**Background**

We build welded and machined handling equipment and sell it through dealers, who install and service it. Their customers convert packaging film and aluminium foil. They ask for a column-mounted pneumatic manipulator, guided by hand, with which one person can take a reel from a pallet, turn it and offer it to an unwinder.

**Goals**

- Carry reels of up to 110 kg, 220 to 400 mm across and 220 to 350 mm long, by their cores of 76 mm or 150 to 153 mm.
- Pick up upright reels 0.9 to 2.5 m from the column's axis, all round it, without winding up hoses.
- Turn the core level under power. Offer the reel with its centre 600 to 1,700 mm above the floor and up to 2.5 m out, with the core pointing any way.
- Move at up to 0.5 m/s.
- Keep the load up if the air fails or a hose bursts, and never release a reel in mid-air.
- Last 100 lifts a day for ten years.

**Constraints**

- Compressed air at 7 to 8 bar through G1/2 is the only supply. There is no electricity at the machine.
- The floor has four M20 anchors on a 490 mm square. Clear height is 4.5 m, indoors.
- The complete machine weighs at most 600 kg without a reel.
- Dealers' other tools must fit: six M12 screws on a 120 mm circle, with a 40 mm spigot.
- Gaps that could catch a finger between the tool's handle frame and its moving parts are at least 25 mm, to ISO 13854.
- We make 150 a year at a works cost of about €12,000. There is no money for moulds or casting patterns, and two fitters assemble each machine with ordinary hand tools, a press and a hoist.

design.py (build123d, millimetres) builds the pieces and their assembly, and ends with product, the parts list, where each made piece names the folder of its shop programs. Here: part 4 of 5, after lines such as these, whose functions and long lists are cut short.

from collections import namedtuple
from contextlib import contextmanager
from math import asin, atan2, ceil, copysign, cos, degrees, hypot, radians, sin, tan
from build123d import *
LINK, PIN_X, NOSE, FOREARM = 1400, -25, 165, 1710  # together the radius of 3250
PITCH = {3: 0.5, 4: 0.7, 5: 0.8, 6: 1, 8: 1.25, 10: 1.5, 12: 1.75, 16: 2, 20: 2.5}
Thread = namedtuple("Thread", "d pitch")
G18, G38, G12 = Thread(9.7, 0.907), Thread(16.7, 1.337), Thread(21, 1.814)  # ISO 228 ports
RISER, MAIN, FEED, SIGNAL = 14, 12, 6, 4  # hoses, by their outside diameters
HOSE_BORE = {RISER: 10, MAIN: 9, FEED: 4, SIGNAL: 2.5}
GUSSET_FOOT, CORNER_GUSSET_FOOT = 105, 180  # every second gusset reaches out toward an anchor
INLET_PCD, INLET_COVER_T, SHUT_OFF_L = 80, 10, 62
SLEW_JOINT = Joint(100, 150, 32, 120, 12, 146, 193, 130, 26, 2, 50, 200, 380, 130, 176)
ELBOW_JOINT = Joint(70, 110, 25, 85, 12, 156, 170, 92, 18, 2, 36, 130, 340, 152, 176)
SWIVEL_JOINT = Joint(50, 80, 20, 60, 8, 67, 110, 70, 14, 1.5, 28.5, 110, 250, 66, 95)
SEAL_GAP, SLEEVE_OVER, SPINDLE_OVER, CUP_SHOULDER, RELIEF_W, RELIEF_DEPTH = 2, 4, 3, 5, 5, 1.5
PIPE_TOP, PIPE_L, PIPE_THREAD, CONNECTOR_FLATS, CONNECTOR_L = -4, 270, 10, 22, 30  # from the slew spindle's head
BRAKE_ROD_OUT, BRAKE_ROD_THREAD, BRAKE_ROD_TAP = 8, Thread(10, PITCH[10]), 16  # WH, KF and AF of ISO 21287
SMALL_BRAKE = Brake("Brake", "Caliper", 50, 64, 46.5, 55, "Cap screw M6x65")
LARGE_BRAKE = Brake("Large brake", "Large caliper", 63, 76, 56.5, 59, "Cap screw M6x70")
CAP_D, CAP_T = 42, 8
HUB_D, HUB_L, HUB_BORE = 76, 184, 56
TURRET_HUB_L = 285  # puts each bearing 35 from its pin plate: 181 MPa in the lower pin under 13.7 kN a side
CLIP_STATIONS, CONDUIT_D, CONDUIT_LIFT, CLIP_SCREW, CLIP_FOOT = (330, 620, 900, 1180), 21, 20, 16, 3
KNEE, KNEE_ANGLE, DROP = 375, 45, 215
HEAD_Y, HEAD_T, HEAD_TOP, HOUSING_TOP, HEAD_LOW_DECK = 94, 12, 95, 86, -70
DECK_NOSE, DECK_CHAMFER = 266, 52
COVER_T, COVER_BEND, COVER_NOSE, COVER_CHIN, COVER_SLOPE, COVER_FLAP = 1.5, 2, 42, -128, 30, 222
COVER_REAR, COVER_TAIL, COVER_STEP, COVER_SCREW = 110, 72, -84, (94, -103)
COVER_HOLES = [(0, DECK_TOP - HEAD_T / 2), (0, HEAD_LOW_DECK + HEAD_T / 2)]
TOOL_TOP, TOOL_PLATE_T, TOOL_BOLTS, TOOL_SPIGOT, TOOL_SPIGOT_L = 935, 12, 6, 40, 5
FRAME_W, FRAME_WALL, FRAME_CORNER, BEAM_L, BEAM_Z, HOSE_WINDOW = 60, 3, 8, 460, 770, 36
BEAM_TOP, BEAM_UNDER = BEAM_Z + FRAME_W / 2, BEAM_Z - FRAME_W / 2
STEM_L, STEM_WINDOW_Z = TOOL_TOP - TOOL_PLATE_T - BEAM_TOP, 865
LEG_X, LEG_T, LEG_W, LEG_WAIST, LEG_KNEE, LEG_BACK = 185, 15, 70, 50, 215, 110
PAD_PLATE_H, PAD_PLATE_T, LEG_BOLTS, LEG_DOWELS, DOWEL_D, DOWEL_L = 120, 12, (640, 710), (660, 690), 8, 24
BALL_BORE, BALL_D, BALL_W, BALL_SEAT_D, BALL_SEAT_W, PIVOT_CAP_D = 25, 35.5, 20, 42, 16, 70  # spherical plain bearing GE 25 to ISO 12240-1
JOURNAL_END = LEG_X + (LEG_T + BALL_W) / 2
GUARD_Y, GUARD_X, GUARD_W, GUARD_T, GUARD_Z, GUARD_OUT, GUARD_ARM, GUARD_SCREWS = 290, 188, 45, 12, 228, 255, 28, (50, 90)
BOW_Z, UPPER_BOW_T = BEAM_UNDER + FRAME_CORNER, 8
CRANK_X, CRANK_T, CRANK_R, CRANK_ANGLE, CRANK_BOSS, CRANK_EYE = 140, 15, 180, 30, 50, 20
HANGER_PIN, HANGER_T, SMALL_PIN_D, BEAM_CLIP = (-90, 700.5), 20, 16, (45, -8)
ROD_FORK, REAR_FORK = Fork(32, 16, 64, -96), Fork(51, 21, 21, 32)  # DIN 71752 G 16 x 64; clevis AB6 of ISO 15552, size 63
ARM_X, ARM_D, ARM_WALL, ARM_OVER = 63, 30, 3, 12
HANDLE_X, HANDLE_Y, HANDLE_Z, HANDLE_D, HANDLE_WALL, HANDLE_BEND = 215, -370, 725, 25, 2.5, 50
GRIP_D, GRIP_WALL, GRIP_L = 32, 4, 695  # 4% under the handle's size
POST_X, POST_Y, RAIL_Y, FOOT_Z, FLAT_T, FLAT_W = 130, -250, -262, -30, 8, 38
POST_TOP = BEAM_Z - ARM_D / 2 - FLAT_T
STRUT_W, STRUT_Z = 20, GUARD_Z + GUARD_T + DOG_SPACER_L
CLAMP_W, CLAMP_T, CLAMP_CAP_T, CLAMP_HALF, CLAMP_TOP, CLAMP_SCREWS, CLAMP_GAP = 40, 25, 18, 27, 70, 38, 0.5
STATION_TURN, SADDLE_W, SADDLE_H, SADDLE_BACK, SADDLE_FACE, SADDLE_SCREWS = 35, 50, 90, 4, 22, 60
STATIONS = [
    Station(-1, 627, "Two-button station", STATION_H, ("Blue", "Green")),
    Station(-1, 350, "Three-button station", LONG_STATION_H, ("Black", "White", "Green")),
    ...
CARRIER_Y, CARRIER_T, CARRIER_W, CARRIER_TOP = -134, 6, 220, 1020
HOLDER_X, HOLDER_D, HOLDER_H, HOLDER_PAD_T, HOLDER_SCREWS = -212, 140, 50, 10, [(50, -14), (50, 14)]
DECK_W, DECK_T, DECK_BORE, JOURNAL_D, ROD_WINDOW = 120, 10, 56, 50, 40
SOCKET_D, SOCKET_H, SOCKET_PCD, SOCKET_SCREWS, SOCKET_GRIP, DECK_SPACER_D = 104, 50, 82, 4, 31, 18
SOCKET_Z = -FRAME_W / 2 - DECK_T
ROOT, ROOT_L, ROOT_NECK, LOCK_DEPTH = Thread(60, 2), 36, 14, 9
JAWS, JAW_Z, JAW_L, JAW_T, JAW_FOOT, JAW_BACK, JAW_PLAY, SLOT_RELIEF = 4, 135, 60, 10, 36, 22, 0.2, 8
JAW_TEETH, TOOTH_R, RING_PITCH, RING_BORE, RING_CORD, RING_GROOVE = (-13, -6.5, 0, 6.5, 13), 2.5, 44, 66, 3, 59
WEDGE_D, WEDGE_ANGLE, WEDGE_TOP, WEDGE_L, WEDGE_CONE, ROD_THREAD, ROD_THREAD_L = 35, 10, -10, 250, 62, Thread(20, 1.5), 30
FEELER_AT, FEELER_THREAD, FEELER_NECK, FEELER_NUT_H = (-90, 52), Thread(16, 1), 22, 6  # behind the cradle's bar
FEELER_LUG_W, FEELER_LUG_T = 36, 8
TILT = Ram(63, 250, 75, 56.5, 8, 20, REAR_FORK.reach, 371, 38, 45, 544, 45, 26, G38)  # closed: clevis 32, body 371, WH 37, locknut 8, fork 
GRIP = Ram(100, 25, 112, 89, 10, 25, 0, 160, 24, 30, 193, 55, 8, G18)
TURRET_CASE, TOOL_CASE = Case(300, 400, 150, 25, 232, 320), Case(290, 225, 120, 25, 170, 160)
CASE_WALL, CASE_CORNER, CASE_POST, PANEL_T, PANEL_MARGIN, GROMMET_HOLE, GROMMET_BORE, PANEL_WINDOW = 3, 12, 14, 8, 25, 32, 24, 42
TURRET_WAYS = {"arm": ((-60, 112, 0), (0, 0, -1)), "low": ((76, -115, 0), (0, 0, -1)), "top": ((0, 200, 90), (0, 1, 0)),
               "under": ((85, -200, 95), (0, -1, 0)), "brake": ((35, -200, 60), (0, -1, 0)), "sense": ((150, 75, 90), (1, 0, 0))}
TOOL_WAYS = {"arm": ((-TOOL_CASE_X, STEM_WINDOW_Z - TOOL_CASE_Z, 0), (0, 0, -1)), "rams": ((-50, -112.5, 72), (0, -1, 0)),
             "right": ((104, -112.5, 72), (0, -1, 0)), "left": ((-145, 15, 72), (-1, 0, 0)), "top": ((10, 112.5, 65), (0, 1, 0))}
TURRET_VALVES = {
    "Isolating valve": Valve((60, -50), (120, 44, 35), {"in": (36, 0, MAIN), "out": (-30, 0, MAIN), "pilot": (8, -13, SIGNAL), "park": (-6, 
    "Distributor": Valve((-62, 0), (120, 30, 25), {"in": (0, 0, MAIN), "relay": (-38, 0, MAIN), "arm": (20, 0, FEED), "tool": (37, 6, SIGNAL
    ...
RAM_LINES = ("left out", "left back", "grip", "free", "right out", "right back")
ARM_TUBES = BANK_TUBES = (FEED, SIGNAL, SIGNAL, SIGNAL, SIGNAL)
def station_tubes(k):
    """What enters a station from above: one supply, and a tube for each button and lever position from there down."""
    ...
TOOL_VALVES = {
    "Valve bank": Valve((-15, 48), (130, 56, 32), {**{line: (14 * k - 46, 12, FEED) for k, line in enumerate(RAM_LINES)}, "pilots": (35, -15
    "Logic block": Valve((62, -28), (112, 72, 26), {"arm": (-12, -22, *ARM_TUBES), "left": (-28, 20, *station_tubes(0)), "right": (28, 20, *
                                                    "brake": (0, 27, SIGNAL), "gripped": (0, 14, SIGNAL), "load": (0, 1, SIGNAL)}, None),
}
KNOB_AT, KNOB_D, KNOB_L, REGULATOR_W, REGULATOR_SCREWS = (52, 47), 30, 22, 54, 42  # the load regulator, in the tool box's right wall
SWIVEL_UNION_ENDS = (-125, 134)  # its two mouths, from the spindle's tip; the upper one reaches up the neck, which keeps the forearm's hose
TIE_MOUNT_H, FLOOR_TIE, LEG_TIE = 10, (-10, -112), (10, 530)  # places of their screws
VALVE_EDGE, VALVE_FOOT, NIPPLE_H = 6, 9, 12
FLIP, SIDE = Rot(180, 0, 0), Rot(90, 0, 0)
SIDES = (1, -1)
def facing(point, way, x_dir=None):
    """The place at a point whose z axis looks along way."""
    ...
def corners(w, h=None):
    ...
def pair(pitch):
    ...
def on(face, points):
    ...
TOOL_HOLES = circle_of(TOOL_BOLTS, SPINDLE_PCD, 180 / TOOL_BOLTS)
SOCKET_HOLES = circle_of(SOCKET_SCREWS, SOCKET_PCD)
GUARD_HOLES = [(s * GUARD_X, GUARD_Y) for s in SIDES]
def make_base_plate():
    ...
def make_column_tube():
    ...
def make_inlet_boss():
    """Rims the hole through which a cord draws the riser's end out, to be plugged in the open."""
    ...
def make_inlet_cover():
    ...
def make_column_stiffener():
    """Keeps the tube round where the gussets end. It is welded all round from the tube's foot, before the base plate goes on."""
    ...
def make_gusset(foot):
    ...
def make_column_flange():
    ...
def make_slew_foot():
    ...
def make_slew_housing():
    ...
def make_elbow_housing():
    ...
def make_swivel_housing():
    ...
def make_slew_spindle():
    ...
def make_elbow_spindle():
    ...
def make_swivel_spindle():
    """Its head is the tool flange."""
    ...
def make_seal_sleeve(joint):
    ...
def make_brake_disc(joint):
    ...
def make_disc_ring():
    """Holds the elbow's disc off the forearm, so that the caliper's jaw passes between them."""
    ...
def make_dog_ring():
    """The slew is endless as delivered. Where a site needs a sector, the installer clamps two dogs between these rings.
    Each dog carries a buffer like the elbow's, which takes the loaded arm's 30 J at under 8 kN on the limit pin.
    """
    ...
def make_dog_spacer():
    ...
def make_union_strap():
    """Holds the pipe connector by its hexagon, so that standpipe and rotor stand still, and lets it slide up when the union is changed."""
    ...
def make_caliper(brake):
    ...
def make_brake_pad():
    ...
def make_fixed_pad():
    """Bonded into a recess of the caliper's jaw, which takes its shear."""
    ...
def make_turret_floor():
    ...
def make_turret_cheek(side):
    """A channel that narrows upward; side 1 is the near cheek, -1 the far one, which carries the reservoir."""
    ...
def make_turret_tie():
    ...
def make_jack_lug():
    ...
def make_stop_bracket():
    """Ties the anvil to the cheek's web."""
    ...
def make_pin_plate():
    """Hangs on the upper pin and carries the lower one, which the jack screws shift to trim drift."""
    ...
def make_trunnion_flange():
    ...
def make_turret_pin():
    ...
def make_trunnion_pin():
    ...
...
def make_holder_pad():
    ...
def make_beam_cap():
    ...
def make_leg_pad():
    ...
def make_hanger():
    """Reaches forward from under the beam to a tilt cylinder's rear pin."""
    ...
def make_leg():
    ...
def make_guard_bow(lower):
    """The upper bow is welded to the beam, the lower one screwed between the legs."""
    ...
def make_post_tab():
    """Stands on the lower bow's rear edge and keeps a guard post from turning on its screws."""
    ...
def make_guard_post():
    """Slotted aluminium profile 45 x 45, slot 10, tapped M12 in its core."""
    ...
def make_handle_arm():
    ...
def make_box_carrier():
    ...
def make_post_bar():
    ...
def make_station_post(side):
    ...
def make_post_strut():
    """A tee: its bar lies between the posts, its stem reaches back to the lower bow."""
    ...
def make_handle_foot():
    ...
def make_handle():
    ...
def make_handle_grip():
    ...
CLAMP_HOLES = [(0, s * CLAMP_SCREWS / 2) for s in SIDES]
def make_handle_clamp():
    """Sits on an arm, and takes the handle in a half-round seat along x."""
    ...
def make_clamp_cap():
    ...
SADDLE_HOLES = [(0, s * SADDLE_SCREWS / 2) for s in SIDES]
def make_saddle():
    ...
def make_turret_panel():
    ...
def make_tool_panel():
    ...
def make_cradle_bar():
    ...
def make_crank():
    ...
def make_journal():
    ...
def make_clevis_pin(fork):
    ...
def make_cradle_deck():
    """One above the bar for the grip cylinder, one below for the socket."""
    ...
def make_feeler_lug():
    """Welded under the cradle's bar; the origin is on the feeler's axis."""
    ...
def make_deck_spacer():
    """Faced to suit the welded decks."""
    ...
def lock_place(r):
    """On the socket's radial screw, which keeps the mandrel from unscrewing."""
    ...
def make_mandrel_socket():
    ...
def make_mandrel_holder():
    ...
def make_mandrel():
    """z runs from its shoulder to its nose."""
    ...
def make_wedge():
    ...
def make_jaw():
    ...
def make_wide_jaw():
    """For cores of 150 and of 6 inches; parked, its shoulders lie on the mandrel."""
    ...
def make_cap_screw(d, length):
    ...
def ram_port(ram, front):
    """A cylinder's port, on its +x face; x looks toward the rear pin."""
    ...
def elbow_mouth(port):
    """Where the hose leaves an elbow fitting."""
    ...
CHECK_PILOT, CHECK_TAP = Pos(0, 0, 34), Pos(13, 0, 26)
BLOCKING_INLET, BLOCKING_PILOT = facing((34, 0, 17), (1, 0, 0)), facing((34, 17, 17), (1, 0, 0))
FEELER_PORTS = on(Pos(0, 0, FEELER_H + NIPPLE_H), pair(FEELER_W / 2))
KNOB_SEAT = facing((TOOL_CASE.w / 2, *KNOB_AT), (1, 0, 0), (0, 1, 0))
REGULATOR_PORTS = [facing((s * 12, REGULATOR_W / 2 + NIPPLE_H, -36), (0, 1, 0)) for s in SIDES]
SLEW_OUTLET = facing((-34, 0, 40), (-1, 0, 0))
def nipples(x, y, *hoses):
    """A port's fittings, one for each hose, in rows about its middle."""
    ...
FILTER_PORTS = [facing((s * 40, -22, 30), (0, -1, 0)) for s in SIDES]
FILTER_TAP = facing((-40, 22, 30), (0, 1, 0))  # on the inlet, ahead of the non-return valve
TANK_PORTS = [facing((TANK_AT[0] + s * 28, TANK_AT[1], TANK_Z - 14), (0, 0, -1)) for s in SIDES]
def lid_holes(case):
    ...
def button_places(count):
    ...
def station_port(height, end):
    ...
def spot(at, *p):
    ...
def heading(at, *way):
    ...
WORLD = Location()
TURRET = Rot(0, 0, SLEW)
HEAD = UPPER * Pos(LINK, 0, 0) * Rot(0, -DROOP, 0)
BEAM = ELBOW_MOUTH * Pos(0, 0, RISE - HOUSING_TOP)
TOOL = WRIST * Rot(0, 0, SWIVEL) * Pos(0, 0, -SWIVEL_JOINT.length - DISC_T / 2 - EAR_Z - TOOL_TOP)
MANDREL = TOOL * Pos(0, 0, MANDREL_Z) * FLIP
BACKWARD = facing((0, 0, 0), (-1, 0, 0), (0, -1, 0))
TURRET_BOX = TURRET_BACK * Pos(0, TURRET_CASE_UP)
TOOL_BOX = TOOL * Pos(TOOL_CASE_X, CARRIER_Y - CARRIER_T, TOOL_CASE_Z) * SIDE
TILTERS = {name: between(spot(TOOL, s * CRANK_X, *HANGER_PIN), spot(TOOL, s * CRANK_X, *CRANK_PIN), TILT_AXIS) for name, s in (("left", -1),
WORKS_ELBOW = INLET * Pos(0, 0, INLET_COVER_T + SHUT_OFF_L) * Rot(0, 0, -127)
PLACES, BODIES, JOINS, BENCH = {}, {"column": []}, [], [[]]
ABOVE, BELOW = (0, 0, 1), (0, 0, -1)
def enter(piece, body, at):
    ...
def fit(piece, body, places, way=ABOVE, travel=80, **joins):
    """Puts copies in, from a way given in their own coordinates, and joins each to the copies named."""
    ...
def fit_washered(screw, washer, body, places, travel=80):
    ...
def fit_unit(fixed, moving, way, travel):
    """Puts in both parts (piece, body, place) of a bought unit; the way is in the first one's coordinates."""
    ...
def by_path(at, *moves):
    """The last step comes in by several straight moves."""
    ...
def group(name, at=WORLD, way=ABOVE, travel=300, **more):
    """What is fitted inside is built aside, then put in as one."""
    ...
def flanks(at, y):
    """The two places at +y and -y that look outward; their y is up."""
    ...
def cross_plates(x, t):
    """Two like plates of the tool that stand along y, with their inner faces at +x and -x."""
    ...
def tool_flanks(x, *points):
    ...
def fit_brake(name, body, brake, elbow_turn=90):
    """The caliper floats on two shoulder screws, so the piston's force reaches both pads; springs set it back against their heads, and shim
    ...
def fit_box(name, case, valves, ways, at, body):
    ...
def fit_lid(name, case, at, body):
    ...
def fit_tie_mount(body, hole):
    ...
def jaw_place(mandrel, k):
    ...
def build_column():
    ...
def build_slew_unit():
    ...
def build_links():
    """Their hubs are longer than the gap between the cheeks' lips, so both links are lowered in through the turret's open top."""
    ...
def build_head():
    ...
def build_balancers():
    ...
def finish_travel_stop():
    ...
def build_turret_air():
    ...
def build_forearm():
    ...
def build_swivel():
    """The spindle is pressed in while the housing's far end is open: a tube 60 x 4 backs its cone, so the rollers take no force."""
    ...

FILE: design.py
def build_tool_frame():
    beam = fit("Tool beam", "tool", TOOL * Pos(0, 0, BEAM_Z))
    stem = fit("Tool stem", "tool", TOOL * facing((0, 0, BEAM_TOP), (0, -1, 0), (0, 0, 1)), (1, 0, 0), weld=beam)
    fit("Tool plate", "tool", TOOL * Pos(0, 0, TOOL_TOP - TOOL_PLATE_T), weld=stem)
    fit("Beam cap", "tool", tool_flanks(BEAM_L / 2, (0, BEAM_Z)), weld=beam)
    fit("Holder pad", "tool", TOOL * Pos(HOLDER_X, 0, BEAM_TOP), weld=beam)
    fit("Hanger", "tool", cross_plates(CRANK_X - HANGER_T / 2, HANGER_T), (0, -1, 0), weld=beam)
    pads = fit("Leg pad", "tool", cross_plates(LEG_X - PAD_PLATE_T, PAD_PLATE_T), (0, -1, 0), weld=beam)
    fit("Upper bow", "tool", TOOL * Pos(0, 0, BOW_Z), (0, 1, 0), weld=beam)
    arms = fit("Handle arm", "tool", [TOOL * Pos(s * ARM_X, -FRAME_W / 2, BEAM_Z) * SIDE for s in SIDES], weld=beam)
    fit("Box carrier", "tool", TOOL * Pos(0, CARRIER_Y, 0) * SIDE, (0, 1, 0), weld=arms)
    bar = fit("Post bar", "tool", TOOL * Pos(0, POST_Y, POST_TOP), BELOW, weld=arms)
    posts = [name for piece, s in (("Right post", 1), ("Left post", -1)) for name in fit(piece, "tool", post_place(s, FOOT_Z), BELOW, weld=bar)]
    fit("Post strut", "tool", TOOL * Pos(0, 0, STRUT_Z), BELOW, 330, weld=posts)
    fit("Handle foot", "tool", TOOL * Pos(0, 0, FOOT_Z - FLAT_T), BELOW, weld=posts)
    for z in LEG_DOWELS:
        for at, pad in zip(tool_flanks(LEG_X - PAD_PLATE_T, (0, z)), pads):
            fit("Dowel", "tool", at, press=[pad])
    return arms


def post_place(side, z):
    return TOOL * Pos(side * POST_X, POST_Y, z) * Rot(0, 0, side * STATION_TURN)


def station_place(station):
    return post_place(station.side, station.z) * SIDE * Pos(0, 0, SADDLE_FACE)


GRIPPER = TOOL * facing((0, 0, FRAME_W / 2 + DECK_T + GRIP.length), (0, 0, -1), (0, 1, 0))


def build_cradle():
    with group("cradle", TOOL, (0, 1, 0), 500):
        bar = fit("Cradle bar", "cradle", TOOL)
        fit("Cradle deck", "cradle", [TOOL * turn * Pos(0, 0, FRAME_W / 2) for turn in (WORLD, FLIP)], weld=bar)
        feeler = TOOL * Pos(*FEELER_AT, -FRAME_W / 2)
        fit("Feeler lug", "cradle", feeler * Pos(0, 0, -FEELER_LUG_T), BELOW, weld=bar)
        for at, way, face in zip(cross_plates(CRANK_X - CRANK_T / 2, CRANK_T), (ABOVE, BELOW), tool_flanks(CRANK_X + CRANK_T / 2, (0, 0))):
            fit("Journal", "cradle", face, weld=fit("Crank", "cradle", at, way, weld=bar))
        fit_unit(("Feeler valve", "cradle", feeler), ("Feeler plunger", "cradle", feeler), ABOVE, 80)
        fit("Feeler nut", "cradle", feeler * Pos(0, 0, -FEELER_LUG_T) * FLIP)
        fit_unit(("Grip cylinder", "cradle", GRIPPER), ("Grip rod", "wedge", TOOL * Pos(0, 0, WEDGE_TOP) * FLIP), BELOW, 200)
        for x, y in corners(GRIP.ties):
            fit("Deck spacer", "cradle", TOOL * Pos(x, y, -FRAME_W / 2), (0, y / abs(y), 0))
        fit("Cap screw M10x100", "cradle", on(TOOL * Pos(0, 0, SOCKET_Z) * FLIP, corners(GRIP.ties)), travel=120)
        fit("Grip regulator", "cradle", [GRIPPER * ram_port(GRIP, False) * Rot(0, 0, 60), GRIPPER * ram_port(GRIP, True) * Rot(0, 0, 20)])
    for at, way, ball in zip(cross_plates(LEG_X, LEG_T), (ABOVE, BELOW), tool_flanks(LEG_X + LEG_T / 2, (0, 0))):
        with group("right leg" if way is ABOVE else "left leg", at, way, 100):
            leg = fit("Leg", "tool", at)
            outer, _ = fit_unit(("Tilt bearing outer", "tool", ball), ("Tilt bearing inner", "cradle", ball), ABOVE, 40)
            JOINS.append([outer, *leg, "press"])
            fit_tie_mount("tool", TOOL * facing((way[2] * LEG_X, *LEG_TIE), (-way[2], 0, 0), BELOW))
    fit_washered("Cap screw M12x30", "Washer M12", "tool", tool_flanks(LEG_X + LEG_T, *[(0, z) for z in LEG_BOLTS]))
    fit("Pivot cap", "cradle", tool_flanks(JOURNAL_END, (0, 0)))
    fit("Flat screw M10x25", "cradle", tool_flanks(JOURNAL_END + CAP_T, (0, 0)))
    for (name, (at, length)), s in zip(TILTERS.items(), (0, 1)):
        with group(f"{name} tilt cylinder"):
            fit_unit(("Tilt cylinder", f"{name} barrel", at), ("Tilt rod", f"{name} rod", at * Pos(0, 0, length)), ABOVE, 100)
            fit("Tilt regulator", f"{name} barrel", [at * ram_port(TILT, False) * Rot(0, 0, 90 - 180 * s), at * ram_port(TILT, True) * Rot(0, 0, 20 - 40 * s)])
        by_path(TOOL, (0, -40, 0), ((2 * s - 1) * 200, 0, 0))
        for pin, fork, pivot, body in (("Hanger pin", REAR_FORK, at, "tool"), ("Clevis pin", ROD_FORK, at * Pos(0, 0, length), "cradle")):
            fit(pin, body, flanks(pivot, fork.width / 2 + 0.2)[1 - s], travel=fork.width + 12)
            fit("E-clip", body, flanks(pivot, fork.width / 2 + 0.2)[s], (-1, 0, 0), 25)


def build_mandrels():
    fit("Wedge", "wedge", TOOL * Pos(0, 0, WEDGE_TOP), BELOW)
    socket = TOOL * Pos(0, 0, SOCKET_Z) * FLIP
    fit("Mandrel socket", "cradle", socket, travel=WEDGE_L)
    fit("Cap screw M8x40", "cradle", on(socket * Pos(0, 0, SOCKET_GRIP), SOCKET_HOLES))
    fit("Mandrel", "cradle", MANDREL, travel=WEDGE_L)
    fit("Set screw M8x20", "cradle", socket * lock_place(ROOT.d / 2 - RELIEF_DEPTH + 20), travel=40)
    for k in range(JAWS):
        fit("Jaw", f"jaw {k + 1}", jaw_place(MANDREL, k), (1, 0, 0), 40)
    rings = [(0, 0, JAW_Z + z) for z, _ in pair(RING_PITCH)]
    stretch_on(fit("Return ring", "cradle", on(MANDREL, rings)))
    holder = TOOL * Pos(HOLDER_X, 0, BEAM_TOP + HOLDER_PAD_T)
    fit("Mandrel holder", "tool", holder)
    spare = holder * Pos(0, 0, HOLDER_H)
    fit_washered("Cap screw M6x60", "Washer M6", "tool", on(spare, HOLDER_SCREWS))
    with group("spare mandrel", travel=60):
        fit("Mandrel", "tool", spare)
        fit("Wide jaw", "tool", [jaw_place(spare, k) for k in range(JAWS)], (1, 0, 0), 40)
        stretch_on(fit("Wide return ring", "tool", on(spare, rings)))


def stretch_on(rings):
    """Rubber rings are stretched open and let into their grooves."""
    BENCH[-1][-1] = {"put": rings, "in_place": "opened"}


def build_handles(arms):
    clip = TOOL * facing((*BEAM_CLIP, BEAM_UNDER), BELOW, (0, 1, 0))
    fit("Conduit clip", "tool", clip)
    fit("Cap screw M3x8", "tool", clip * Pos(CLIP_SCREW, 0, CLIP_FOOT))
    with group("lower bow", TOOL, (0, 1, 0), 320):
        bow = fit("Lower bow", "tool", TOOL * Pos(0, 0, GUARD_Z))
        fit("Post tab", "tool", [TOOL * facing((x, y + GUARD_W / 2, GUARD_Z), (0, 1, 0), (-1, 0, 0)) for x, y in GUARD_HOLES], weld=bow)
    fit("Cap screw M6x25", "tool", tool_flanks(LEG_X + LEG_T, *[(y, GUARD_Z + GUARD_T / 2) for y in GUARD_SCREWS]))
    fit("Dog spacer", "tool", TOOL * Pos(0, GUARD_Y, GUARD_Z + GUARD_T), (0, 1, 0))
    fit("Cap screw M8x45", "tool", TOOL * Pos(0, GUARD_Y, STRUT_Z + FLAT_T))
    for s, at in zip(SIDES, on(TOOL * Pos(0, 0, GUARD_Z + GUARD_T), GUARD_HOLES)):
        fit("Guard post", "tool", at, (s, 0, 0), 100)
    fit("Cap screw M12x30", "tool", on(TOOL * Pos(0, 0, BOW_Z + UPPER_BOW_T), GUARD_HOLES) + [at * FLIP for at in on(TOOL * Pos(0, 0, GUARD_Z), GUARD_HOLES)])
    seats = [TOOL * Pos(s * ARM_X, HANDLE_Y, HANDLE_Z) * SIDE for s in SIDES]
    clamps = fit("Handle clamp", "tool", seats)
    for at, arm in zip(seats, arms):
        fit("Set screw M8x10", "tool", at * facing((0, BEAM_Z - HANDLE_Z + ARM_D / 2 + 10, -CLAMP_T / 2), (0, 1, 0)), travel=20)
        fit("Tube plug", "tool", at * Pos(0, BEAM_Z - HANDLE_Z, ARM_OVER), press=[arm])
    ends = [TOOL * Pos(s * HANDLE_X, HANDLE_Y, FOOT_Z) for s in SIDES]
    with group("handle"):
        handle = fit("Handle", "tool", TOOL * Pos(0, HANDLE_Y, 0))
        fit("Tube insert", "tool", [at * FLIP for at in ends], press=handle)
        fit("Handle grip", "tool", ends, BELOW, GRIP_L + 10, press=handle)
    by_path(TOOL, (12, 0, 0), (0, -100, 0))
    fit("Clamp cap", "tool", seats, clamp=handle)
    fit("Cap screw M6x30", "tool", [screw for at in seats for screw in on(at * Pos(0, 0, CLAMP_CAP_T), CLAMP_HOLES)])
    fit("Button screw M8x20", "tool", [at * FLIP * Pos(0, 0, FLAT_T) for at in ends])


def fit_stations():
    """The stations of a post are piped on the bench, and go on as one chain."""
    for side in (-1, 1):
        chain = [(station, station_place(station)) for station in STATIONS if station.side == side]
        fit("Saddle", "tool", [at * Pos(0, 0, -SADDLE_FACE) for _, at in chain])
        BENCH[-1].append({"put": [enter(station.piece, "tool", at) for station, at in chain], "from": heading(chain[0][1], *ABOVE), "travel": 80})
        for station, at in chain:
            fit("Cap screw M5x45", "tool", on(at * Pos(0, 0, -SADDLE_FACE - HANDLE_D / 2) * FLIP, SADDLE_HOLES), travel=60)
            for colour, place in zip(station.buttons, button_places(len(station.buttons))):
                fit(f"{colour} button", "tool", at * place, travel=14)


def fit_head_cover():
    nose = HEAD * Pos(DECK_NOSE + COVER_T, 0, 0) * BACKWARD
    screw = HEAD * Pos(COVER_SCREW[0], 0, COVER_SCREW[1])
    with group("head cover", HEAD, (1, 0, 0)):
        cover = fit("Head cover", "head", nose)
        fit("Clinch nut", "head", [at * FLIP for at in flanks(screw, HEAD_Y - COVER_T)], travel=20, press=cover)
    fit("Button screw M6x10", "head", [at * FLIP for at in on(nose, COVER_HOLES)])
    fit("Cap screw M6x20", "head", flanks(screw, HEAD_Y + HEAD_T))


def build():
    build_column()
    build_slew_unit()
    build_links()
    build_head()
    build_balancers()
    finish_travel_stop()
    build_turret_air()
    build_forearm()
    build_swivel()
    with group("tool", way=BELOW, travel=200):
        arms = build_tool_frame()
        fit_stations()
        build_cradle()
        build_handles(arms)
    under = TOOL * Pos(0, 0, TOOL_TOP - TOOL_PLATE_T) * FLIP
    for x, y in TOOL_HOLES:
        fit("Hex bolt M12x25", "tool", under * Pos(x, y))
        by_path(under, (0, 0, 40), (copysign(400, x), 0, 0))
    build_mandrels()
    fit_brake("swivel", "tool", SMALL_BRAKE, 180)
    fit_box("Tool", TOOL_CASE, TOOL_VALVES, TOOL_WAYS, TOOL_BOX, "tool")
    fit("Load regulator", "tool", TOOL_BOX * KNOB_SEAT)
    by_path(TOOL_BOX, (-KNOB_L - CASE_WALL - 2, 0, 0), (0, 0, TOOL_CASE.depth))
    fit("Cap screw M5x12", "tool", on(TOOL_BOX * KNOB_SEAT, pair(REGULATOR_SCREWS)))
    fit_lid("Tool", TOOL_CASE, TOOL_BOX, "tool")
    fit_lid("Turret", TURRET_CASE, TURRET_BOX, "turret")
    fit_head_cover()
    fit("Reel", "cradle", MANDREL, travel=200)


# ================================================================ hoses
# Air is the only supply, about 50 normal litres a lift: 7 to 8 bar for the rated reel; 6 bar balances 80 kg.
#   works hose - lockable shut-off valve - riser - standpipe - slew union - filter regulator with non-return valve - reservoir - isolating valve - distributor
#   distributor - air fuse - relay valve - a blocking valve on each working port: rear of the lower cylinder, front of the upper one.
#     The fuse shuts at 19 normal litres a second, when the arm rises at about 0.55 m/s under load pressure
#   tap ahead of the non-return valve - threshold valve - delay valve - lock valve - the blocking valves' pilots. The threshold is set just above the heaviest
#     reel's balance pressure, so they shut while the reservoir still carries the arm; they also shut with the parking brakes, and when a hose bursts.
#     When the supply returns, the delay keeps them shut for 5 s, until the relay has its pressure
#   the same tap pilots the isolating valve: with the supply off it vents the distributor, and gives the reservoir's air to the slew and elbow brakes alone
#   five lines through arm and swivel union to the logic block: working air, pilot air, set-down signal, load pressure, brake signal.
#     Working air goes on to the valve bank alone; pilot air feeds buttons, logic and load regulator, so tilting takes nothing from them
#   empty regulator - shuttle valve - the relay's pilot
#   grip signal - load regulator - feeler valve - ramp valve - shuttle valve. The feeler opens only with the reel's face within 3 of the socket,
#     so the jaws are deep in the core; the ramp valve then takes 1.5 s from empty to load pressure. Gripping on air lifts nothing, and a lost reel vents the line at once
#   gauge port of the lower blocking valve, on the cylinder's side - bleed valve - orifice - the set-down valve's pilot. That valve opens below empty pressure plus 0.2 bar,
#     and takes its air from the lock valve's outlet: there is no set-down signal while the cylinders carry a reel, nor while they are blocked
#   release, with two hands: the logic block bleeds the load pressure slowly, and opens the jaws only on the set-down signal; with the brakes on it does neither
#   tilt, with two hands: a lever on the right post, while a button on the left one is held
#   buttons and levers, a tube each - logic block - valve bank - tilt and grip cylinders; logic block - the three brakes
BARE, SPIRAL, CONDUIT, THIN_CONDUIT = {}, {"cover": "spiral"}, {"cover": "conduit 16"}, {"cover": "conduit 10"}
CUT_LENGTHS = {
    "Riser": [1665],
    "Filter feed": [420],
    "Reservoir feed": [305],
    "Box feed": [535],
    "Sense hose": [270],
    "Distributor feed": [185],
    "Fuse feed": [175],
    "Relay feed": [175],
    "Empty feed": [135],
    "Empty pilot": [115],
    "Relay pilot": [305],
    "Isolating pilot": [290],
    "Delay feed": [110],
    "Lock feed": [80],
    "Set-down feed": [165],
    "Ramp pilot": [80],
    "Lock pilot": [190],
    "Parking feed": [285],
    "Push hose": [220, 265, 260, 535, 80, 85, 70],
    "Pull hose": [300, 145, 240, 695, 80, 85],
    "Slew brake hose": [665, 245],
    "Arm": [190, 185, 155, 105, 115, 125, 545, 290, 280, 280, 2855, 595],
    "Tool cylinders": [170, 165, 170, 170, 175, 180, 410, 275, 380, 275, 235, 295, 275, 605, 580, 245, 180, 550, 550],
    "Grip pilot 1": [185],
    "Grip pilot 2": [175],
    "Tool feed": [56, 64, 80, 56, 64, 310],
    "Valve pilot 1": [180],
    "Valve pilot 2": [180],
    "Valve pilot 3": [180],
    "Valve pilot 4": [180],
    "Valve pilot 5": [180],
    "Load feed": [125],
    "Swivel brake hose": [505],
    "Left controls": [56, 66, 75, 54, 65, 75, 54, 65, 435],
    "Right controls": [80, 75, 71, 90, 80, 85, 100, 95, 95, 190],
    "Station link 1": [138],
    "Station link 2": [146],
    "Station link 4": [51],
    "Station link 5": [188],
    "Station link 6": [26],
}


def place_of(copy):
    piece, number = copy.rsplit("-", 1)
    return PLACES[piece][int(number) - 1]


def fitting(copy, mouth):
    at = place_of(copy) * mouth
    return {"on": copy, "by": "fitting", "at": spot(at), "out": heading(at, *ABOVE)}


def valve_ports(name, port):
    valve = {**TURRET_VALVES, **TOOL_VALVES}[name]
    return [fitting(f"{name}-1", Pos(*at, valve.size[2] + NIPPLE_H)) for at, _ in nipples(*valve.ports[port])]


def valve_port(name, port):
    return valve_ports(name, port)[0]


def gland(k, end):
    """The upper (1) or lower (-1) gland of a station."""
    piece = STATIONS[k].piece
    return fitting(f"{piece}-{sum(s.piece == piece for s in STATIONS[:k + 1])}", station_port(STATIONS[k].height, end))


def led(frame, *points):
    return [list(spot(frame, *p)) for p in points]


def hold(at, way, **how):
    return {"at": spot(at), "along": heading(at, *way), **how}


def clip_hold(k):
    return hold(place_of(f"Conduit clip-{k}") * Pos(0, 0, CONDUIT_LIFT), (1, 0, 0), by=f"Conduit clip-{k}")


def tie_hold(k, across):
    return hold(place_of(f"Tie mount-{k}") * Pos(0, 0, TIE_MOUNT_H + across / 2), (1, 0, 0), tie=f"Tie mount-{k}")


def line(d, start, end):
    return {"kind": f"black PU hose {d}x{HOSE_BORE[d]}", "d": d, "from": start, "to": end}


def harness(name, ends, holds, runs, lines, after="Logic block-1"):
    """Each run is its words, then ends, holds and points in turn; the cut lengths go in behind its ends and holds."""
    lengths, laid = iter(CUT_LENGTHS[name]), []
    for words, *way in runs:
        via = [item for stop in way[:-1] for item in ([stop, next(lengths)] if isinstance(stop, str) else [stop])] + way[-1:]
        laid.append({"via": via, **words})
    return {"name": name, "after": after, "ends": ends, "holds": holds, "runs": laid, "cables": lines}


def hose(name, d, start, end, points=(), cover=BARE, **more):
    return harness(name, {"a": start, "b": end}, {}, [(cover, "a", *points, "b")], [line(d, "a", "b")], **more)


def jumper(name, d, box, start, end, rise, **more):
    """A hose that arches between two ports which look the same way."""
    a, b = [port if isinstance(port, dict) else valve_port(*port) for port in (start, end)]
    (x0, y0, _), (x1, y1, _) = [spot(box.inverse(), *port["at"]) for port in (a, b)]
    return hose(name, d, a, b, led(box, *[(x0 + (x1 - x0) * k, y0 + (y1 - y0) * k, rise) for k in (0.25, 0.75)]), **more)


def loom(name, port, fan, points, end, **more):
    """Tubes from a fitting each on the logic block, gathered under one wrap."""
    tubes = TOOL_VALVES["Logic block"].ports[port][2:]
    starts = {f"tube {k + 1}": start for k, start in enumerate(valve_ports("Logic block", port))}
    runs = [(BARE, start, "fan") for start in starts] + [(SPIRAL, "fan", *points, "end")]
    return harness(name, {**starts, "end": end}, {"fan": fan}, runs, [line(d, start, "end") for d, start in zip(tubes, starts)], **more)

def works_hose():
    """The user's own air line, which lies loose on the floor."""
    inlet, r = WORKS_ELBOW * elbow_mouth(G12), RISER / 2
    loop = [((230, 130, 270), (0.7, -0.25, -0.7)), ((470, -70, 45), (0.4, -0.85, -0.35)), ((545, -440, r), (0, -1, 0)), ((390, -582, r), (-1, 0, 0)),
            ((190, -410, r), (0.15, 1, 0)), ((440, -25, r), (1, 0, 0)), ((900, -400, r), (0.7, -0.7, 0))]
    return {"d": RISER, "finish": "black rubber", "through": [["column", at, way] for at, way in [(spot(inlet), heading(inlet, *ABOVE)), *loop]]}


def supply_hoses():
    stub = fitting("Shut-off valve-1", Pos(0, 0, -INLET_COVER_T - NIPPLE_H) * FLIP)
    return [
        hose("Riser", RISER, stub, fitting("Pipe connector-1", Pos(0, 0, -CONNECTOR_L) * FLIP), led(WORLD, (0, 5, 570), (0, -35, 800), (0, -20, 1500)), after="@slew unit"),
        hose("Filter feed", MAIN, fitting("Slew union body-1", SLEW_OUTLET), fitting("Filter regulator-1", FILTER_PORTS[1]),
             led(TURRET, (-100, -20, 2440), (-195, -125, 2430), (-255, -178, 2480))),
        hose("Reservoir feed", MAIN, fitting("Filter regulator-1", FILTER_PORTS[0]), fitting("Reservoir-1", TANK_PORTS[0]), led(TURRET, (-170, -184, 2470), (-122, -217, 2415))),
        hose("Box feed", MAIN, fitting("Reservoir-1", TANK_PORTS[1]), valve_port("Isolating valve", "in"),
             led(TURRET, (-145, -235, 2400), (-205, -115, 2390)) + led(TURRET_BOX, TURRET_WAYS["under"][0], (96, -95, 105))),
        hose("Sense hose", SIGNAL, fitting("Filter regulator-1", FILTER_TAP), valve_port("Threshold valve", "in"), led(TURRET_BOX, (185, 30, 110), TURRET_WAYS["sense"][0], (110, 105, 90))),
    ]


def lift_hose(name, port, valve, holds, arches, way, tap=None):
    """The working hose and the pilot tube of one blocking valve, and the tube from its gauge port if that is tapped, wrapped together."""
    ends = {"relay": valve_port("Relay valve", port), "lock": valve_port("Lock valve", port), "inlet": fitting(valve, BLOCKING_INLET), "pilot": fitting(valve, BLOCKING_PILOT)}
    lines = [line(MAIN, "relay", "inlet"), line(SIGNAL, "lock", "pilot")]
    if tap:
        ends.update(sense=valve_port("Set-down valve", "pilot"), tap=fitting(tap, Pos(0, 0, NIPPLE_H)))
        lines.append(line(SIGNAL, "sense", "tap"))
    fork = hold(place_of(valve) * BLOCKING_INLET * Pos(0, 0, 80), ABOVE)
    runs = [(BARE, tube["from"], *led(TURRET_BOX, *arch), "fan") for tube, arch in zip(lines, arches)]
    runs += [(SPIRAL, "fan", *led(TURRET_BOX, TURRET_WAYS[port][0]), *way, "fork"), *[(BARE, "fork", tube["to"]) for tube in lines]]
    return harness(name, ends, {**holds, "fork": fork}, runs, lines)


def lift_hoses():
    brake_ends = {"a": valve_port("Brake manifold", "a"), "b": fitting("Quick exhaust-1", elbow_mouth(G18))}
    brake_way = led(TURRET_BOX, (-20, 135, 75), (25, 70, 60), (12, -20, 55), (25, -120, 60), TURRET_WAYS["brake"][0]) + led(TURRET, (-165, -55, 2420), (-100, -105, 2390))
    return [
        jumper("Distributor feed", MAIN, TURRET_BOX, ("Isolating valve", "out"), ("Distributor", "in"), 105),
        jumper("Fuse feed", MAIN, TURRET_BOX, ("Distributor", "relay"), ("Air fuse", "in"), 105),
        jumper("Relay feed", MAIN, TURRET_BOX, ("Air fuse", "out"), ("Relay valve", "in"), 112),
        jumper("Empty feed", SIGNAL, TURRET_BOX, ("Distributor", "empty"), ("Empty regulator", "in"), 88),
        jumper("Empty pilot", SIGNAL, TURRET_BOX, ("Empty regulator", "out"), ("Shuttle valve", "a"), 82),
        jumper("Relay pilot", SIGNAL, TURRET_BOX, ("Shuttle valve", "b"), ("Relay valve", "pilot"), 125),
        jumper("Isolating pilot", SIGNAL, TURRET_BOX, ("Threshold valve", "tee"), ("Isolating valve", "pilot"), 120),
        jumper("Delay feed", SIGNAL, TURRET_BOX, ("Threshold valve", "out"), ("Delay valve", "in"), 80),
        jumper("Lock feed", SIGNAL, TURRET_BOX, ("Delay valve", "out"), ("Lock valve", "in"), 68),
        jumper("Set-down feed", SIGNAL, TURRET_BOX, ("Lock valve", "open"), ("Set-down valve", "in"), 74),
        jumper("Ramp pilot", SIGNAL, TURRET_BOX, ("Ramp valve", "out"), ("Shuttle valve", "c"), 66),
        jumper("Lock pilot", SIGNAL, TURRET_BOX, ("Brake manifold", "lock"), ("Lock valve", "pilot"), 78),
        jumper("Parking feed", SIGNAL, TURRET_BOX, ("Isolating valve", "park"), ("Brake manifold", "park"), 105),
        lift_hose("Push hose", "low", "Blocking valve-1", {"fan": hold(TURRET_BOX * Pos(*TURRET_WAYS["low"][0][:2], 45), BELOW)},
                  ([(5, -135, 115), (55, -120, 112)], [(66, 35, 98), (62, -80, 95)], [(-35, 22, 80), (30, -22, 80), (64, -85, 80)]), led(TURRET, (-75, -85, 2520), (-55, -35, 2490)), "Tap fitting-1"),
        lift_hose("Pull hose", "top", "Blocking valve-2", {"fan": hold(TURRET_BOX * Pos(0, 150, TURRET_WAYS["top"][0][2]), (0, 1, 0)), "tie": tie_hold(2, 18)},
                  ([(-10, -45, 128), (-3, 60, 115)], [(45, 88, 88)]), ["tie", *led(TURRET, (-70, 45, 3110), (30, 92, 3135), (140, 90, 3185), (270, 30, 3190))]),
        harness("Slew brake hose", brake_ends, {"tie": tie_hold(1, SIGNAL)}, [(BARE, "a", *brake_way, "tie", *led(TURRET, (62, -80, 2415), (120, -56, 2445)), "b")], [line(SIGNAL, "a", "b")]),
    ]


def arm_hoses():
    lines = {"supply": ("Distributor", "arm"), "pilot air": ("Distributor", "tool"), "set down": ("Set-down valve", "out"), "load": ("Ramp valve", "in"),
             "signal": ("Brake manifold", "c"), "branch": ("Brake manifold", "b")}
    arches = {"supply": [(-46, 30, 100), (-56, 85, 100)], "pilot air": [(-32, 34, 98), (-50, 86, 98)], "set down": [(-92, 60, 96), (-72, 92, 96)], "load": [(-86, 90, 82)],
              "signal": [(-70, 138, 88)], "branch": [(-61, 138, 94)]}
    ends = {name: valve_port(*port) for name, port in lines.items()}
    ends.update(union=fitting("Swivel union body-1", Pos(0, 0, SWIVEL_UNION_ENDS[0]) * FLIP), brake=fitting("Quick exhaust-2", elbow_mouth(G18)))
    clips = {f"clip{k + 1}": clip_hold(k + 1) for k in range(len(CLIP_STATIONS))}
    through_head = led(HEAD, (-60, 50, -85), (50, 15, -122), (125, 0, -158), (NOSE, 0, -100), (NOSE, 0, 140))
    through_forearm = led(BEAM, (70, 0, 10), (700, 0, -30), (FOREARM - KNEE, 0, -20), (FOREARM - 10, 0, -KNEE), (FOREARM, 0, -KNEE - DROP))
    runs = [(BARE, name, *led(TURRET_BOX, *arch), "fan") for name, arch in arches.items()] + [
        (CONDUIT, "fan", *led(TURRET_BOX, TURRET_WAYS["arm"][0]), *led(TURRET, (20, 68, 2790)), *clips),
        (SPIRAL, "clip4", *through_head, *through_forearm, "union"),
        (SPIRAL, "clip4", *led(HEAD, (-130, 30, -60), (-95, -90, -70), (-10, -140, -80), (100, -153, -50)), "brake"),
    ]
    cables = [*[line(d, name, "union") for d, name in zip(ARM_TUBES, lines)], line(SIGNAL, "branch", "brake")]
    return [harness("Arm", ends, {"fan": hold(TURRET_BOX * Pos(*TURRET_WAYS["arm"][0][:2], 50), BELOW), **clips}, runs, cables, "Quick exhaust-2")]


def ram_hoses():
    regulators = dict(zip(RAM_LINES, [("Tilt", 1), ("Tilt", 2), ("Grip", 1), ("Grip", 2), ("Tilt", 3), ("Tilt", 4)]))
    ends = {f"{name} valve": valve_port("Valve bank", name) for name in RAM_LINES}
    ends.update({name: fitting(f"{ram} regulator-{k}", elbow_mouth(G38 if ram == "Tilt" else G18)) for name, (ram, k) in regulators.items()})
    x, _, z = TOOL_WAYS["rams"][0]
    holds = {"fan": hold(TOOL_BOX * Pos(x, -70, z + 8), (0, -1, 0)), "clip": clip_hold(len(CLIP_STATIONS) + 1)}
    bank = TOOL_VALVES["Valve bank"]
    runs = [(BARE, f"{name} valve", *led(TOOL_BOX, (bank.at[0] + 0.8 * bank.ports[name][0] - 7, 25, 100)), "fan") for name in RAM_LINES]
    runs.append((SPIRAL, "fan", *led(TOOL, (-25, -210, 740), (0, -165, 655), (35, -95, 685)), "clip"))
    for side, s, mount, across in (("left", -1, 4, 10), ("right", 1, 3, 13)):
        holds[f"{side} tie"] = tie_hold(mount, across)
        runs += [(BARE, "clip", *led(TOOL, (40 + 10 * s, 50, 685), (60 * s, -10, 640)), f"{side} out"),
                 (BARE, "clip", *led(TOOL, (40 + 35 * s, 55, 705), (140 * s, 25, 660)), f"{side} tie", f"{side} back")]
    runs += [(BARE, "right tie", *led(TOOL, (150, 20, 420), (105, 80, 290), (60, 75, 215)), "grip"),
             (BARE, "right tie", *led(TOOL, (155, 20, 420), (110, 90, 260), (45, 75, 140)), "free")]
    ends.update(regulator=fitting("Load regulator-1", REGULATOR_PORTS[0]), load=valve_port("Logic block", "load"))
    runs += [(BARE, "regulator", *led(TOOL_BOX, (75, 15, 108), (-20, -25, 104)), "fan"), (BARE, "load", *led(TOOL_BOX, (35, -26, 100), (-25, -35, 98)), "fan")]
    for name, port in zip(("feeler out", "feeler in"), FEELER_PORTS):
        ends[name] = fitting("Feeler valve-1", port)
        runs.append((BARE, "left tie", *led(TOOL * Pos(port.position.X, 0), (-150, 20, 420), (-105, 45, 250), (*FEELER_AT, 110)), name))
    tubes = [*[line(FEED, f"{name} valve", name) for name in RAM_LINES], line(SIGNAL, "regulator", "feeler in"), line(SIGNAL, "feeler out", "load")]
    pilots = [jumper(f"Grip pilot {k}", SIGNAL, GRIPPER * ram_port(GRIP, False), fitting(f"Grip regulator-{k}", CHECK_TAP), fitting(f"Grip regulator-{3 - k}", CHECK_PILOT), 56 + 6 * k) for k in (1, 2)]
    return [harness("Tool cylinders", ends, holds, runs, tubes), *pilots]


def station_link(k):
    ends = {"a": gland(k - 1, -1), "b": gland(k, 1)}
    return harness(f"Station link {k}", ends, {}, [(CONDUIT, "a", "b")], [line(d, "a", "b") for d in station_tubes(k)], ends["b"]["on"])


def control_hoses():
    pilots = zip(BANK_TUBES, valve_ports("Logic block", "pilots"), valve_ports("Valve bank", "pilots"))
    return [
        loom("Tool feed", "arm", hold(TOOL_BOX * Pos(10, -52, 92), (-1, 0, 0)), led(TOOL_BOX, (-25, -55, 55), TOOL_WAYS["arm"][0]) + led(TOOL, (0, -35, STEM_WINDOW_Z), (0, 0, 915)),
             fitting("Swivel union rotor-1", Pos(0, 0, SWIVEL_UNION_ENDS[1])), after="@swivel"),
        *[jumper(f"Valve pilot {k + 1}", d, TOOL_BOX, start, end, 100) for k, (d, start, end) in enumerate(pilots)],
        jumper("Load feed", SIGNAL, TOOL_BOX, ("Logic block", "gripped"), fitting("Load regulator-1", REGULATOR_PORTS[1]), 102),
        hose("Swivel brake hose", SIGNAL, valve_port("Logic block", "brake"), fitting("Quick exhaust-3", elbow_mouth(G18)),
             led(TOOL_BOX, (58, 28, 80), (30, 80, 70), TOOL_WAYS["top"][0]) + led(TOOL, (55, -190, 1070), (100, -135, 1065), (130, -110, 1000), (160, -70, 915)), cover=THIN_CONDUIT),
        loom("Left controls", "left", hold(TOOL_BOX * Pos(-12, -5, 82), (-1, 0, 0)), led(TOOL_BOX, TOOL_WAYS["left"][0]) + led(TOOL, (-168, -225, 885), (-165, -270, 790)), gland(0, 1)),
        loom("Right controls", "right", hold(TOOL_BOX * Pos(108, -72, 78), (0, -1, 0)), led(TOOL_BOX, TOOL_WAYS["right"][0]) + led(TOOL, (158, -245, 752)), gland(3, 1)),
        *[station_link(k) for k in range(1, len(STATIONS)) if STATIONS[k].side == STATIONS[k - 1].side],
    ]


def harnesses():
    return supply_hoses() + lift_hoses() + arm_hoses() + ram_hoses() + control_hoses()


# ================================================================ materials, finishes and bought units
S235, S355, C45, ALLOY_STEEL = "mild steel S235", "structural steel S355", "steel C45", "alloy steel 42CrMo4"
FREE_CUTTING, ALUMINIUM, ACETAL, NBR = "free-cutting steel 11SMnPb30", "aluminium 6061-T6", "acetal (POM)", "rubber NBR"
ORANGE, DARK, GREY_PLASTIC, BLACK_PLASTIC, RUBBER = "#f24d0a paint", "#1f272d paint", "#dde2e4 plastic", "black plastic", "black rubber"
STEEL, ZINC, BLACKENED, ANODISED, NICKEL = "steel", "zinc steel", "blackened steel", "aluminium", "nickel"
LINING = ("phenolic laminate", "#4a3626 plastic")
BUTTON_THREAD = Thread(22, 1)


def folder(name):
    return name.lower().replace(" ", "_")


def made(name, material, finish, threads=None):
    return {"folder": folder(name), "material": material, "finish": finish, **({"threads": threads} if threads else {})}


def standard(name, finish=ZINC):
    return {"bought": name, "finish": finish}


def unit(name, finish, material, grams, threads=None):
    return {"bought": name, "finish": finish, "material": material, "grams": grams, **({"threads": threads} if threads else {})}


def male(thread, z0, z1):
    return [{"male": True, "d": thread.d, "pitch": thread.pitch, "from": [0, 0, z0], "to": [0, 0, z1]}]


def female(thread, depth, *mouths):
    return [{"male": False, "d": thread.d, "pitch": thread.pitch, "from": spot(at), "to": spot(at, 0, 0, -depth)} for at in mouths]


def ports(ram):
    return female(ram.port, 12, ram_port(ram, False), ram_port(ram, True))


def lid_threads(case):
    return female(Thread(5, PITCH[5]), 14, *on(Pos(0, 0, case.depth - case.lid), lid_holes(case)))


def button_threads(count):
    return female(BUTTON_THREAD, 14, *button_places(count))


def copies(name, piece):
    return [at * piece for at in PLACES[name]]


SADDLE_THREADS = female(Thread(5, PITCH[5]), 14, *on(FLIP, SADDLE_HOLES))
BRAKE_ROD_THREADS = female(BRAKE_ROD_THREAD, BRAKE_ROD_TAP, Pos(0, 0, -BRAKE_ROD_OUT) * FLIP)
MADE = {
    "Base plate": (S355, DARK),
    "Column tube": (S355, DARK),
    "Inlet boss": (S355, DARK),
    "Gusset": (S355, DARK),
    "Column flange": (S355, DARK),
    "Slew foot": (S355, ORANGE),
    "Slew housing": (S355, ORANGE),
    "Elbow housing": (S355, ORANGE),
    "Swivel housing": (S355, ZINC),
    "Slew spindle": (C45, STEEL),
    "Slew sleeve": (C45, STEEL),
    "Slew disc": (S355, ZINC),
    "Elbow spindle": (C45, STEEL),
    "Elbow sleeve": (C45, STEEL),
    "Elbow disc": (S355, ZINC),
    "Swivel spindle": (C45, STEEL),
    "Swivel sleeve": (C45, STEEL),
    "Swivel disc": (S355, ZINC),
    "Dog ring": (S235, ZINC),
    "Dog spacer": (FREE_CUTTING, ZINC),
    "Union strap": (S235, ZINC),
    "Caliper": (ALUMINIUM, ANODISED),
    "Large caliper": (ALUMINIUM, ANODISED),
    "Brake pad": LINING,
    "Turret floor": (S355, ORANGE),
    "Near cheek": (S235, ORANGE),
    "Far cheek": (S235, ORANGE),
    "Turret tie": (S235, ORANGE),
    "Jack lug": (S355, ORANGE),
    "Stop bracket": (S355, ORANGE),
    "Pin plate": (S355, ZINC),
    "Trunnion flange": (S355, BLACKENED),
    "Turret pin": (ALLOY_STEEL, STEEL),
    "Head pin": (ALLOY_STEEL, STEEL),
    "Lug pin": (ALLOY_STEEL, STEEL),
    "Pin cap": (FREE_CUTTING, ZINC),
    "Turret spacer": (S355, ZINC),
    "Trunnion spacer": (ALUMINIUM, ANODISED),
    "Head shim": (S235, ZINC),
    "Limit holder": (S355, ZINC),
    "Limit pin": (S355, ZINC),
    "Link tube": (S355, ORANGE),
    "Link cap": (S235, ORANGE),
    "Link hub": (S355, ORANGE),
    "Push lug": (S355, ORANGE),
    "Pull lug": (S355, ORANGE),
    "Link bar": (S355, ORANGE),
    "Link rung": (S355, ORANGE),
    "Stop stud": (S355, ORANGE),
    "Stop anvil": (S355, ORANGE),
    "Stop guide": (FREE_CUTTING, ZINC),
    "Head cheek": (S355, ORANGE),
    "Head web": (S355, ORANGE),
    "Upper deck": (S355, ORANGE),
    "Lower deck": (S355, ORANGE),
    "Stop plate": (S355, ZINC),
    "Stop bar": (S355, ZINC),
    "Head cover": ("steel DC01", "#1c1c1e paint"),
    "Forearm beam": (S355, ORANGE),
    "Forearm slope": (S355, ORANGE),
    "Forearm drop": (S355, ORANGE),
    "Forearm cap": (S235, ORANGE),
    "Forearm seat": (S355, ORANGE),
    "Drop plate": (S355, ORANGE),
    "Neck": (S355, ORANGE),
    "Neck flange": (S355, ORANGE),
    "Tool plate": (S355, ORANGE),
    "Tool stem": (S355, ORANGE),
    "Tool beam": (S355, ORANGE),
    "Holder pad": (S235, ORANGE),
    "Beam cap": (S235, ORANGE),
    "Leg pad": (S355, ORANGE),
    "Hanger": (S355, ORANGE),
    "Leg": (ALUMINIUM, "#8a867c paint"),
    "Upper bow": (S355, ORANGE),
    "Lower bow": (S355, ORANGE),
    "Guard post": ("aluminium 6063-T6", ANODISED),
    "Handle arm": (S235, ORANGE),
    "Box carrier": (S235, ORANGE),
    "Post bar": (S235, ORANGE),
    "Right post": (S235, ORANGE),
    "Left post": (S235, ORANGE),
    "Post strut": (S235, ORANGE),
    "Handle foot": (S235, ORANGE),
    "Handle": (S235, ORANGE),
    "Handle grip": ("rubber NBR", RUBBER),
    "Handle clamp": (ALUMINIUM, ANODISED),
    "Clamp cap": (ALUMINIUM, ANODISED),
    "Saddle": (ACETAL, BLACK_PLASTIC),
    "Turret panel": (ALUMINIUM, ANODISED),
    "Tool panel": (ALUMINIUM, ANODISED),
    "Cradle bar": (S355, ORANGE),
    "Crank": (S355, ORANGE),
    "Journal": (S355, ORANGE),
    "Pivot cap": (FREE_CUTTING, BLACKENED),
    "Clevis pin": (C45, ZINC),
    "Cradle deck": (S355, ORANGE),
    "Deck spacer": (FREE_CUTTING, ZINC),
    "Mandrel socket": (C45, ZINC, female(ROOT, ROOT_L, Pos(0, 0, SOCKET_H))),
    "Mandrel holder": (ACETAL, "#ece6d0 plastic", female(ROOT, ROOT_L, Pos(0, 0, HOLDER_H))),
    "Mandrel": (ALLOY_STEEL, ZINC, male(ROOT, -ROOT_NECK, -ROOT_L)),
    "Wedge": ("case-hardening steel 16MnCr5", STEEL),
    "Jaw": (ALLOY_STEEL, BLACKENED),
    "Wide jaw": (ALLOY_STEEL, STEEL),
    "Inlet cover": (S235, DARK),
    "Disc ring": (ALUMINIUM, ANODISED),
    "Fixed pad": LINING,
    "Trunnion pin": (ALLOY_STEEL, STEEL),
    "Rear plate": (S355, ZINC),
    "Rear eye": (S355, ZINC),
    "Buffer cup": (FREE_CUTTING, ZINC),
    "Buffer block": (S355, ZINC),
    "Hanger pin": (C45, ZINC),
    "Turret hub": (S355, ORANGE),
    "Forearm tail": (S355, ORANGE),
    "Feeler lug": (S235, ORANGE),
    "Post tab": (S235, ORANGE),
    "Corner gusset": (S355, DARK),
    "Column stiffener": (S355, DARK),
}

if __name__ == "__main__":
    build()
    assembly = Compound(children=[
        *copies("Base plate", make_base_plate()),  # Base plate
        *copies("Column tube", make_column_tube()),  # Column tube
        *copies("Inlet boss", make_inlet_boss()),  # Inlet boss
        *copies("Inlet cover", make_inlet_cover()),  # Inlet cover
        *copies("Column stiffener", make_column_stiffener()),  # Column stiffener
        *copies("Gusset", make_gusset(GUSSET_FOOT)),  # Gusset
        *copies("Corner gusset", make_gusset(CORNER_GUSSET_FOOT)),  # Corner gusset
        *copies("Column flange", make_column_flange()),  # Column flange
        *copies("Slew foot", make_slew_foot()),  # Slew foot
        *copies("Slew housing", make_slew_housing()),  # Slew housing
        *copies("Elbow housing", make_elbow_housing()),  # Elbow housing
        *copies("Swivel housing", make_swivel_housing()),  # Swivel housing
        *copies("Slew spindle", make_slew_spindle()),  # Slew spindle
        *copies("Slew sleeve", make_seal_sleeve(SLEW_JOINT)),  # Slew sleeve
        *copies("Slew disc", make_brake_disc(SLEW_JOINT)),  # Slew disc
        *copies("Elbow spindle", make_elbow_spindle()),  # Elbow spindle
        *copies("Elbow sleeve", make_seal_sleeve(ELBOW_JOINT)),  # Elbow sleeve
        *copies("Elbow disc", make_brake_disc(ELBOW_JOINT)),  # Elbow disc
        *copies("Disc ring", make_disc_ring()),  # Disc ring
        *copies("Swivel spindle", make_swivel_spindle()),  # Swivel spindle
        *copies("Swivel sleeve", make_seal_sleeve(SWIVEL_JOINT)),  # Swivel sleeve
        *copies("Swivel disc", make_brake_disc(SWIVEL_JOINT)),  # Swivel disc
        *copies("Dog ring", make_dog_ring()),  # Dog ring
        *copies("Dog spacer", make_dog_spacer()),  # Dog spacer
        *copies("Union strap", make_union_strap()),  # Union strap
        *copies("Caliper", make_caliper(SMALL_BRAKE)),  # Caliper
        *copies("Large caliper", make_caliper(LARGE_BRAKE)),  # Large caliper
        *copies("Brake pad", make_brake_pad()),  # Brake pad
        *copies("Fixed pad", make_fixed_pad()),  # Fixed pad
        *copies("Turret floor", make_turret_floor()),  # Turret floor
        *copies("Near cheek", make_turret_cheek(1)),  # Near cheek
        *copies("Far cheek", make_turret_cheek(-1)),  # Far cheek
        *copies("Turret tie", make_turret_tie()),  # Turret tie
        *copies("Jack lug", make_jack_lug()),  # Jack lug
        *copies("Stop bracket", make_stop_bracket()),  # Stop bracket
        *copies("Pin plate", make_pin_plate()),  # Pin plate
        *copies("Trunnion flange", make_trunnion_flange()),  # Trunnion flange
        *copies("Turret pin", make_turret_pin()),  # Turret pin
        *copies("Trunnion pin", make_trunnion_pin()),  # Trunnion pin
        *copies("Head pin", make_head_pin()),  # Head pin
        *copies("Lug pin", make_lug_pin()),  # Lug pin
        *copies("Pin cap", make_cap(CAP_D)),  # Pin cap
        *copies("Turret spacer", make_turret_spacer()),  # Turret spacer
        *copies("Trunnion spacer", make_trunnion_spacer()),  # Trunnion spacer
        *copies("Rear plate", make_rear_plate()),  # Rear plate
        *copies("Rear eye", make_rear_eye()),  # Rear eye
        *copies("Head shim", make_head_shim()),  # Head shim
        *copies("Limit holder", make_limit_holder()),  # Limit holder
        *copies("Limit pin", make_limit_pin()),  # Limit pin
        *copies("Link tube", make_link_tube()),  # Link tube
        *copies("Link cap", make_link_cap()),  # Link cap
        *copies("Link hub", make_link_hub(HUB_L)),  # Link hub
        *copies("Turret hub", make_link_hub(TURRET_HUB_L)),  # Turret hub
        *copies("Push lug", make_push_lug()),  # Push lug
        *copies("Pull lug", make_pull_lug()),  # Pull lug
        *copies("Link bar", make_link_bar()),  # Link bar
        *copies("Link rung", make_link_rung()),  # Link rung
        *copies("Stop stud", make_stop_stud()),  # Stop stud
        *copies("Stop anvil", make_stop_anvil()),  # Stop anvil
        *copies("Stop guide", make_stop_guide()),  # Stop guide
        *copies("Buffer cup", make_buffer_cup()),  # Buffer cup
        *copies("Head cheek", make_head_cheek()),  # Head cheek
        *copies("Head web", make_head_web()),  # Head web
        *copies("Upper deck", make_head_deck(upper=True)),  # Upper deck
        *copies("Lower deck", make_head_deck(upper=False)),  # Lower deck
        *copies("Stop plate", make_stop_plate()),  # Stop plate
        *copies("Stop bar", make_stop_bar()),  # Stop bar
        *copies("Buffer block", make_buffer_block()),  # Buffer block
        *copies("Head cover", make_head_cover()),  # Head cover
        *copies("Forearm beam", make_forearm_beam()),  # Forearm beam
        *copies("Forearm slope", make_forearm_slope()),  # Forearm slope
        *copies("Forearm drop", make_forearm_drop()),  # Forearm drop
        *copies("Forearm cap", make_forearm_cap()),  # Forearm cap
        *copies("Forearm seat", make_forearm_seat()),  # Forearm seat
        *copies("Forearm tail", make_forearm_tail()),  # Forearm tail
        *copies("Drop plate", make_drop_plate()),  # Drop plate
        *copies("Neck", make_neck()),  # Neck
        *copies("Neck flange", make_neck_flange()),  # Neck flange
        *copies("Tool plate", make_tool_plate()),  # Tool plate
        *copies("Tool stem", make_tool_stem()),  # Tool stem
        *copies("Tool beam", make_tool_beam()),  # Tool beam
        *copies("Holder pad", make_holder_pad()),  # Holder pad
        *copies("Beam cap", make_beam_cap()),  # Beam cap
        *copies("Leg pad", make_leg_pad()),  # Leg pad
        *copies("Hanger", make_hanger()),  # Hanger
        *copies("Leg", make_leg()),  # Leg
        *copies("Upper bow", make_guard_bow(lower=False)),  # Upper bow
        *copies("Lower bow", make_guard_bow(lower=True)),  # Lower bow
        *copies("Post tab", make_post_tab()),  # Post tab
        *copies("Guard post", make_guard_post()),  # Guard post
        *copies("Handle arm", make_handle_arm()),  # Handle arm
        *copies("Box carrier", make_box_carrier()),  # Box carrier
        *copies("Post bar", make_post_bar()),  # Post bar
        *copies("Right post", make_station_post(1)),  # Right post
        *copies("Left post", make_station_post(-1)),  # Left post
        *copies("Post strut", make_post_strut()),  # Post strut
        *copies("Handle foot", make_handle_foot()),  # Handle foot
        *copies("Handle", make_handle()),  # Handle
        *copies("Handle grip", make_handle_grip()),  # Handle grip
        *copies("Handle clamp", make_handle_clamp()),  # Handle clamp
        *copies("Clamp cap", make_clamp_cap()),  # Clamp cap
        *copies("Saddle", make_saddle()),  # Saddle
        *copies("Turret panel", make_turret_panel()),  # Turret panel
        *copies("Tool panel", make_tool_panel()),  # Tool panel
        *copies("Cradle bar", make_cradle_bar()),  # Cradle bar
        *copies("Crank", make_crank()),  # Crank
        *copies("Journal", make_journal()),  # Journal
        *copies("Pivot cap", make_cap(PIVOT_CAP_D)),  # Pivot cap
        *copies("Clevis pin", make_clevis_pin(ROD_FORK)),  # Clevis pin
        *copies("Hanger pin", make_clevis_pin(REAR_FORK)),  # Hanger pin
        *copies("Cradle deck", make_cradle_deck()),  # Cradle deck
        *copies("Feeler lug", make_feeler_lug()),  # Feeler lug
        *copies("Deck spacer", make_deck_spacer()),  # Deck spacer
        *copies("Mandrel socket", make_mandrel_socket()),  # Mandrel socket
        *copies("Mandrel holder", make_mandrel_holder()),  # Mandrel holder
        *copies("Mandrel", make_mandrel()),  # Mandrel
        *copies("Wedge", make_wedge()),  # Wedge
        *copies("Jaw", make_jaw()),  # Jaw
        *copies("Wide jaw", make_wide_jaw()),  # Wide jaw
        *copies("Cap screw M3x8", make_cap_screw(3, 8)),  # Cap screw M3x8
        *copies("Cap screw M4x12", make_cap_screw(4, 12)),  # Cap screw M4x12
        *copies("Cap screw M5x12", make_cap_screw(5, 12)),  # Cap screw M5x12
        *copies("Cap screw M5x16", make_cap_screw(5, 16)),  # Cap screw M5x16
        *copies("Cap screw M5x30", make_cap_screw(5, 30)),  # Cap screw M5x30
        *copies("Cap screw M5x45", make_cap_screw(5, 45)),  # Cap screw M5x45
        *copies("Cap screw M6x12", make_cap_screw(6, 12)),  # Cap screw M6x12
        *copies("Cap screw M6x16", make_cap_screw(6, 16)),  # Cap screw M6x16
        *copies("Cap screw M6x20", make_cap_screw(6, 20)),  # Cap screw M6x20
        *copies("Cap screw M6x25", make_cap_screw(6, 25)),  # Cap screw M6x25
        *copies("Cap screw M6x30", make_cap_screw(6, 30)),  # Cap screw M6x30
        *copies("Cap screw M6x60", make_cap_screw(6, 60)),  # Cap screw M6x60
        *copies("Cap screw M6x65", make_cap_screw(6, 65)),  # Cap screw M6x65
        *copies("Cap screw M6x70", make_cap_screw(6, 70)),  # Cap screw M6x70
        *copies("Cap screw M8x20", make_cap_screw(8, 20)),  # Cap screw M8x20
        *copies("Cap screw M8x40", make_cap_screw(8, 40)),  # Cap screw M8x40
        *copies("Cap screw M8x45", make_cap_screw(8, 45)),  # Cap screw M8x45
        *copies("Cap screw M8x70", make_cap_screw(8, 70)),  # Cap screw M8x70
        *copies("Cap screw M10x25", make_cap_screw(10, 25)),  # Cap screw M10x25
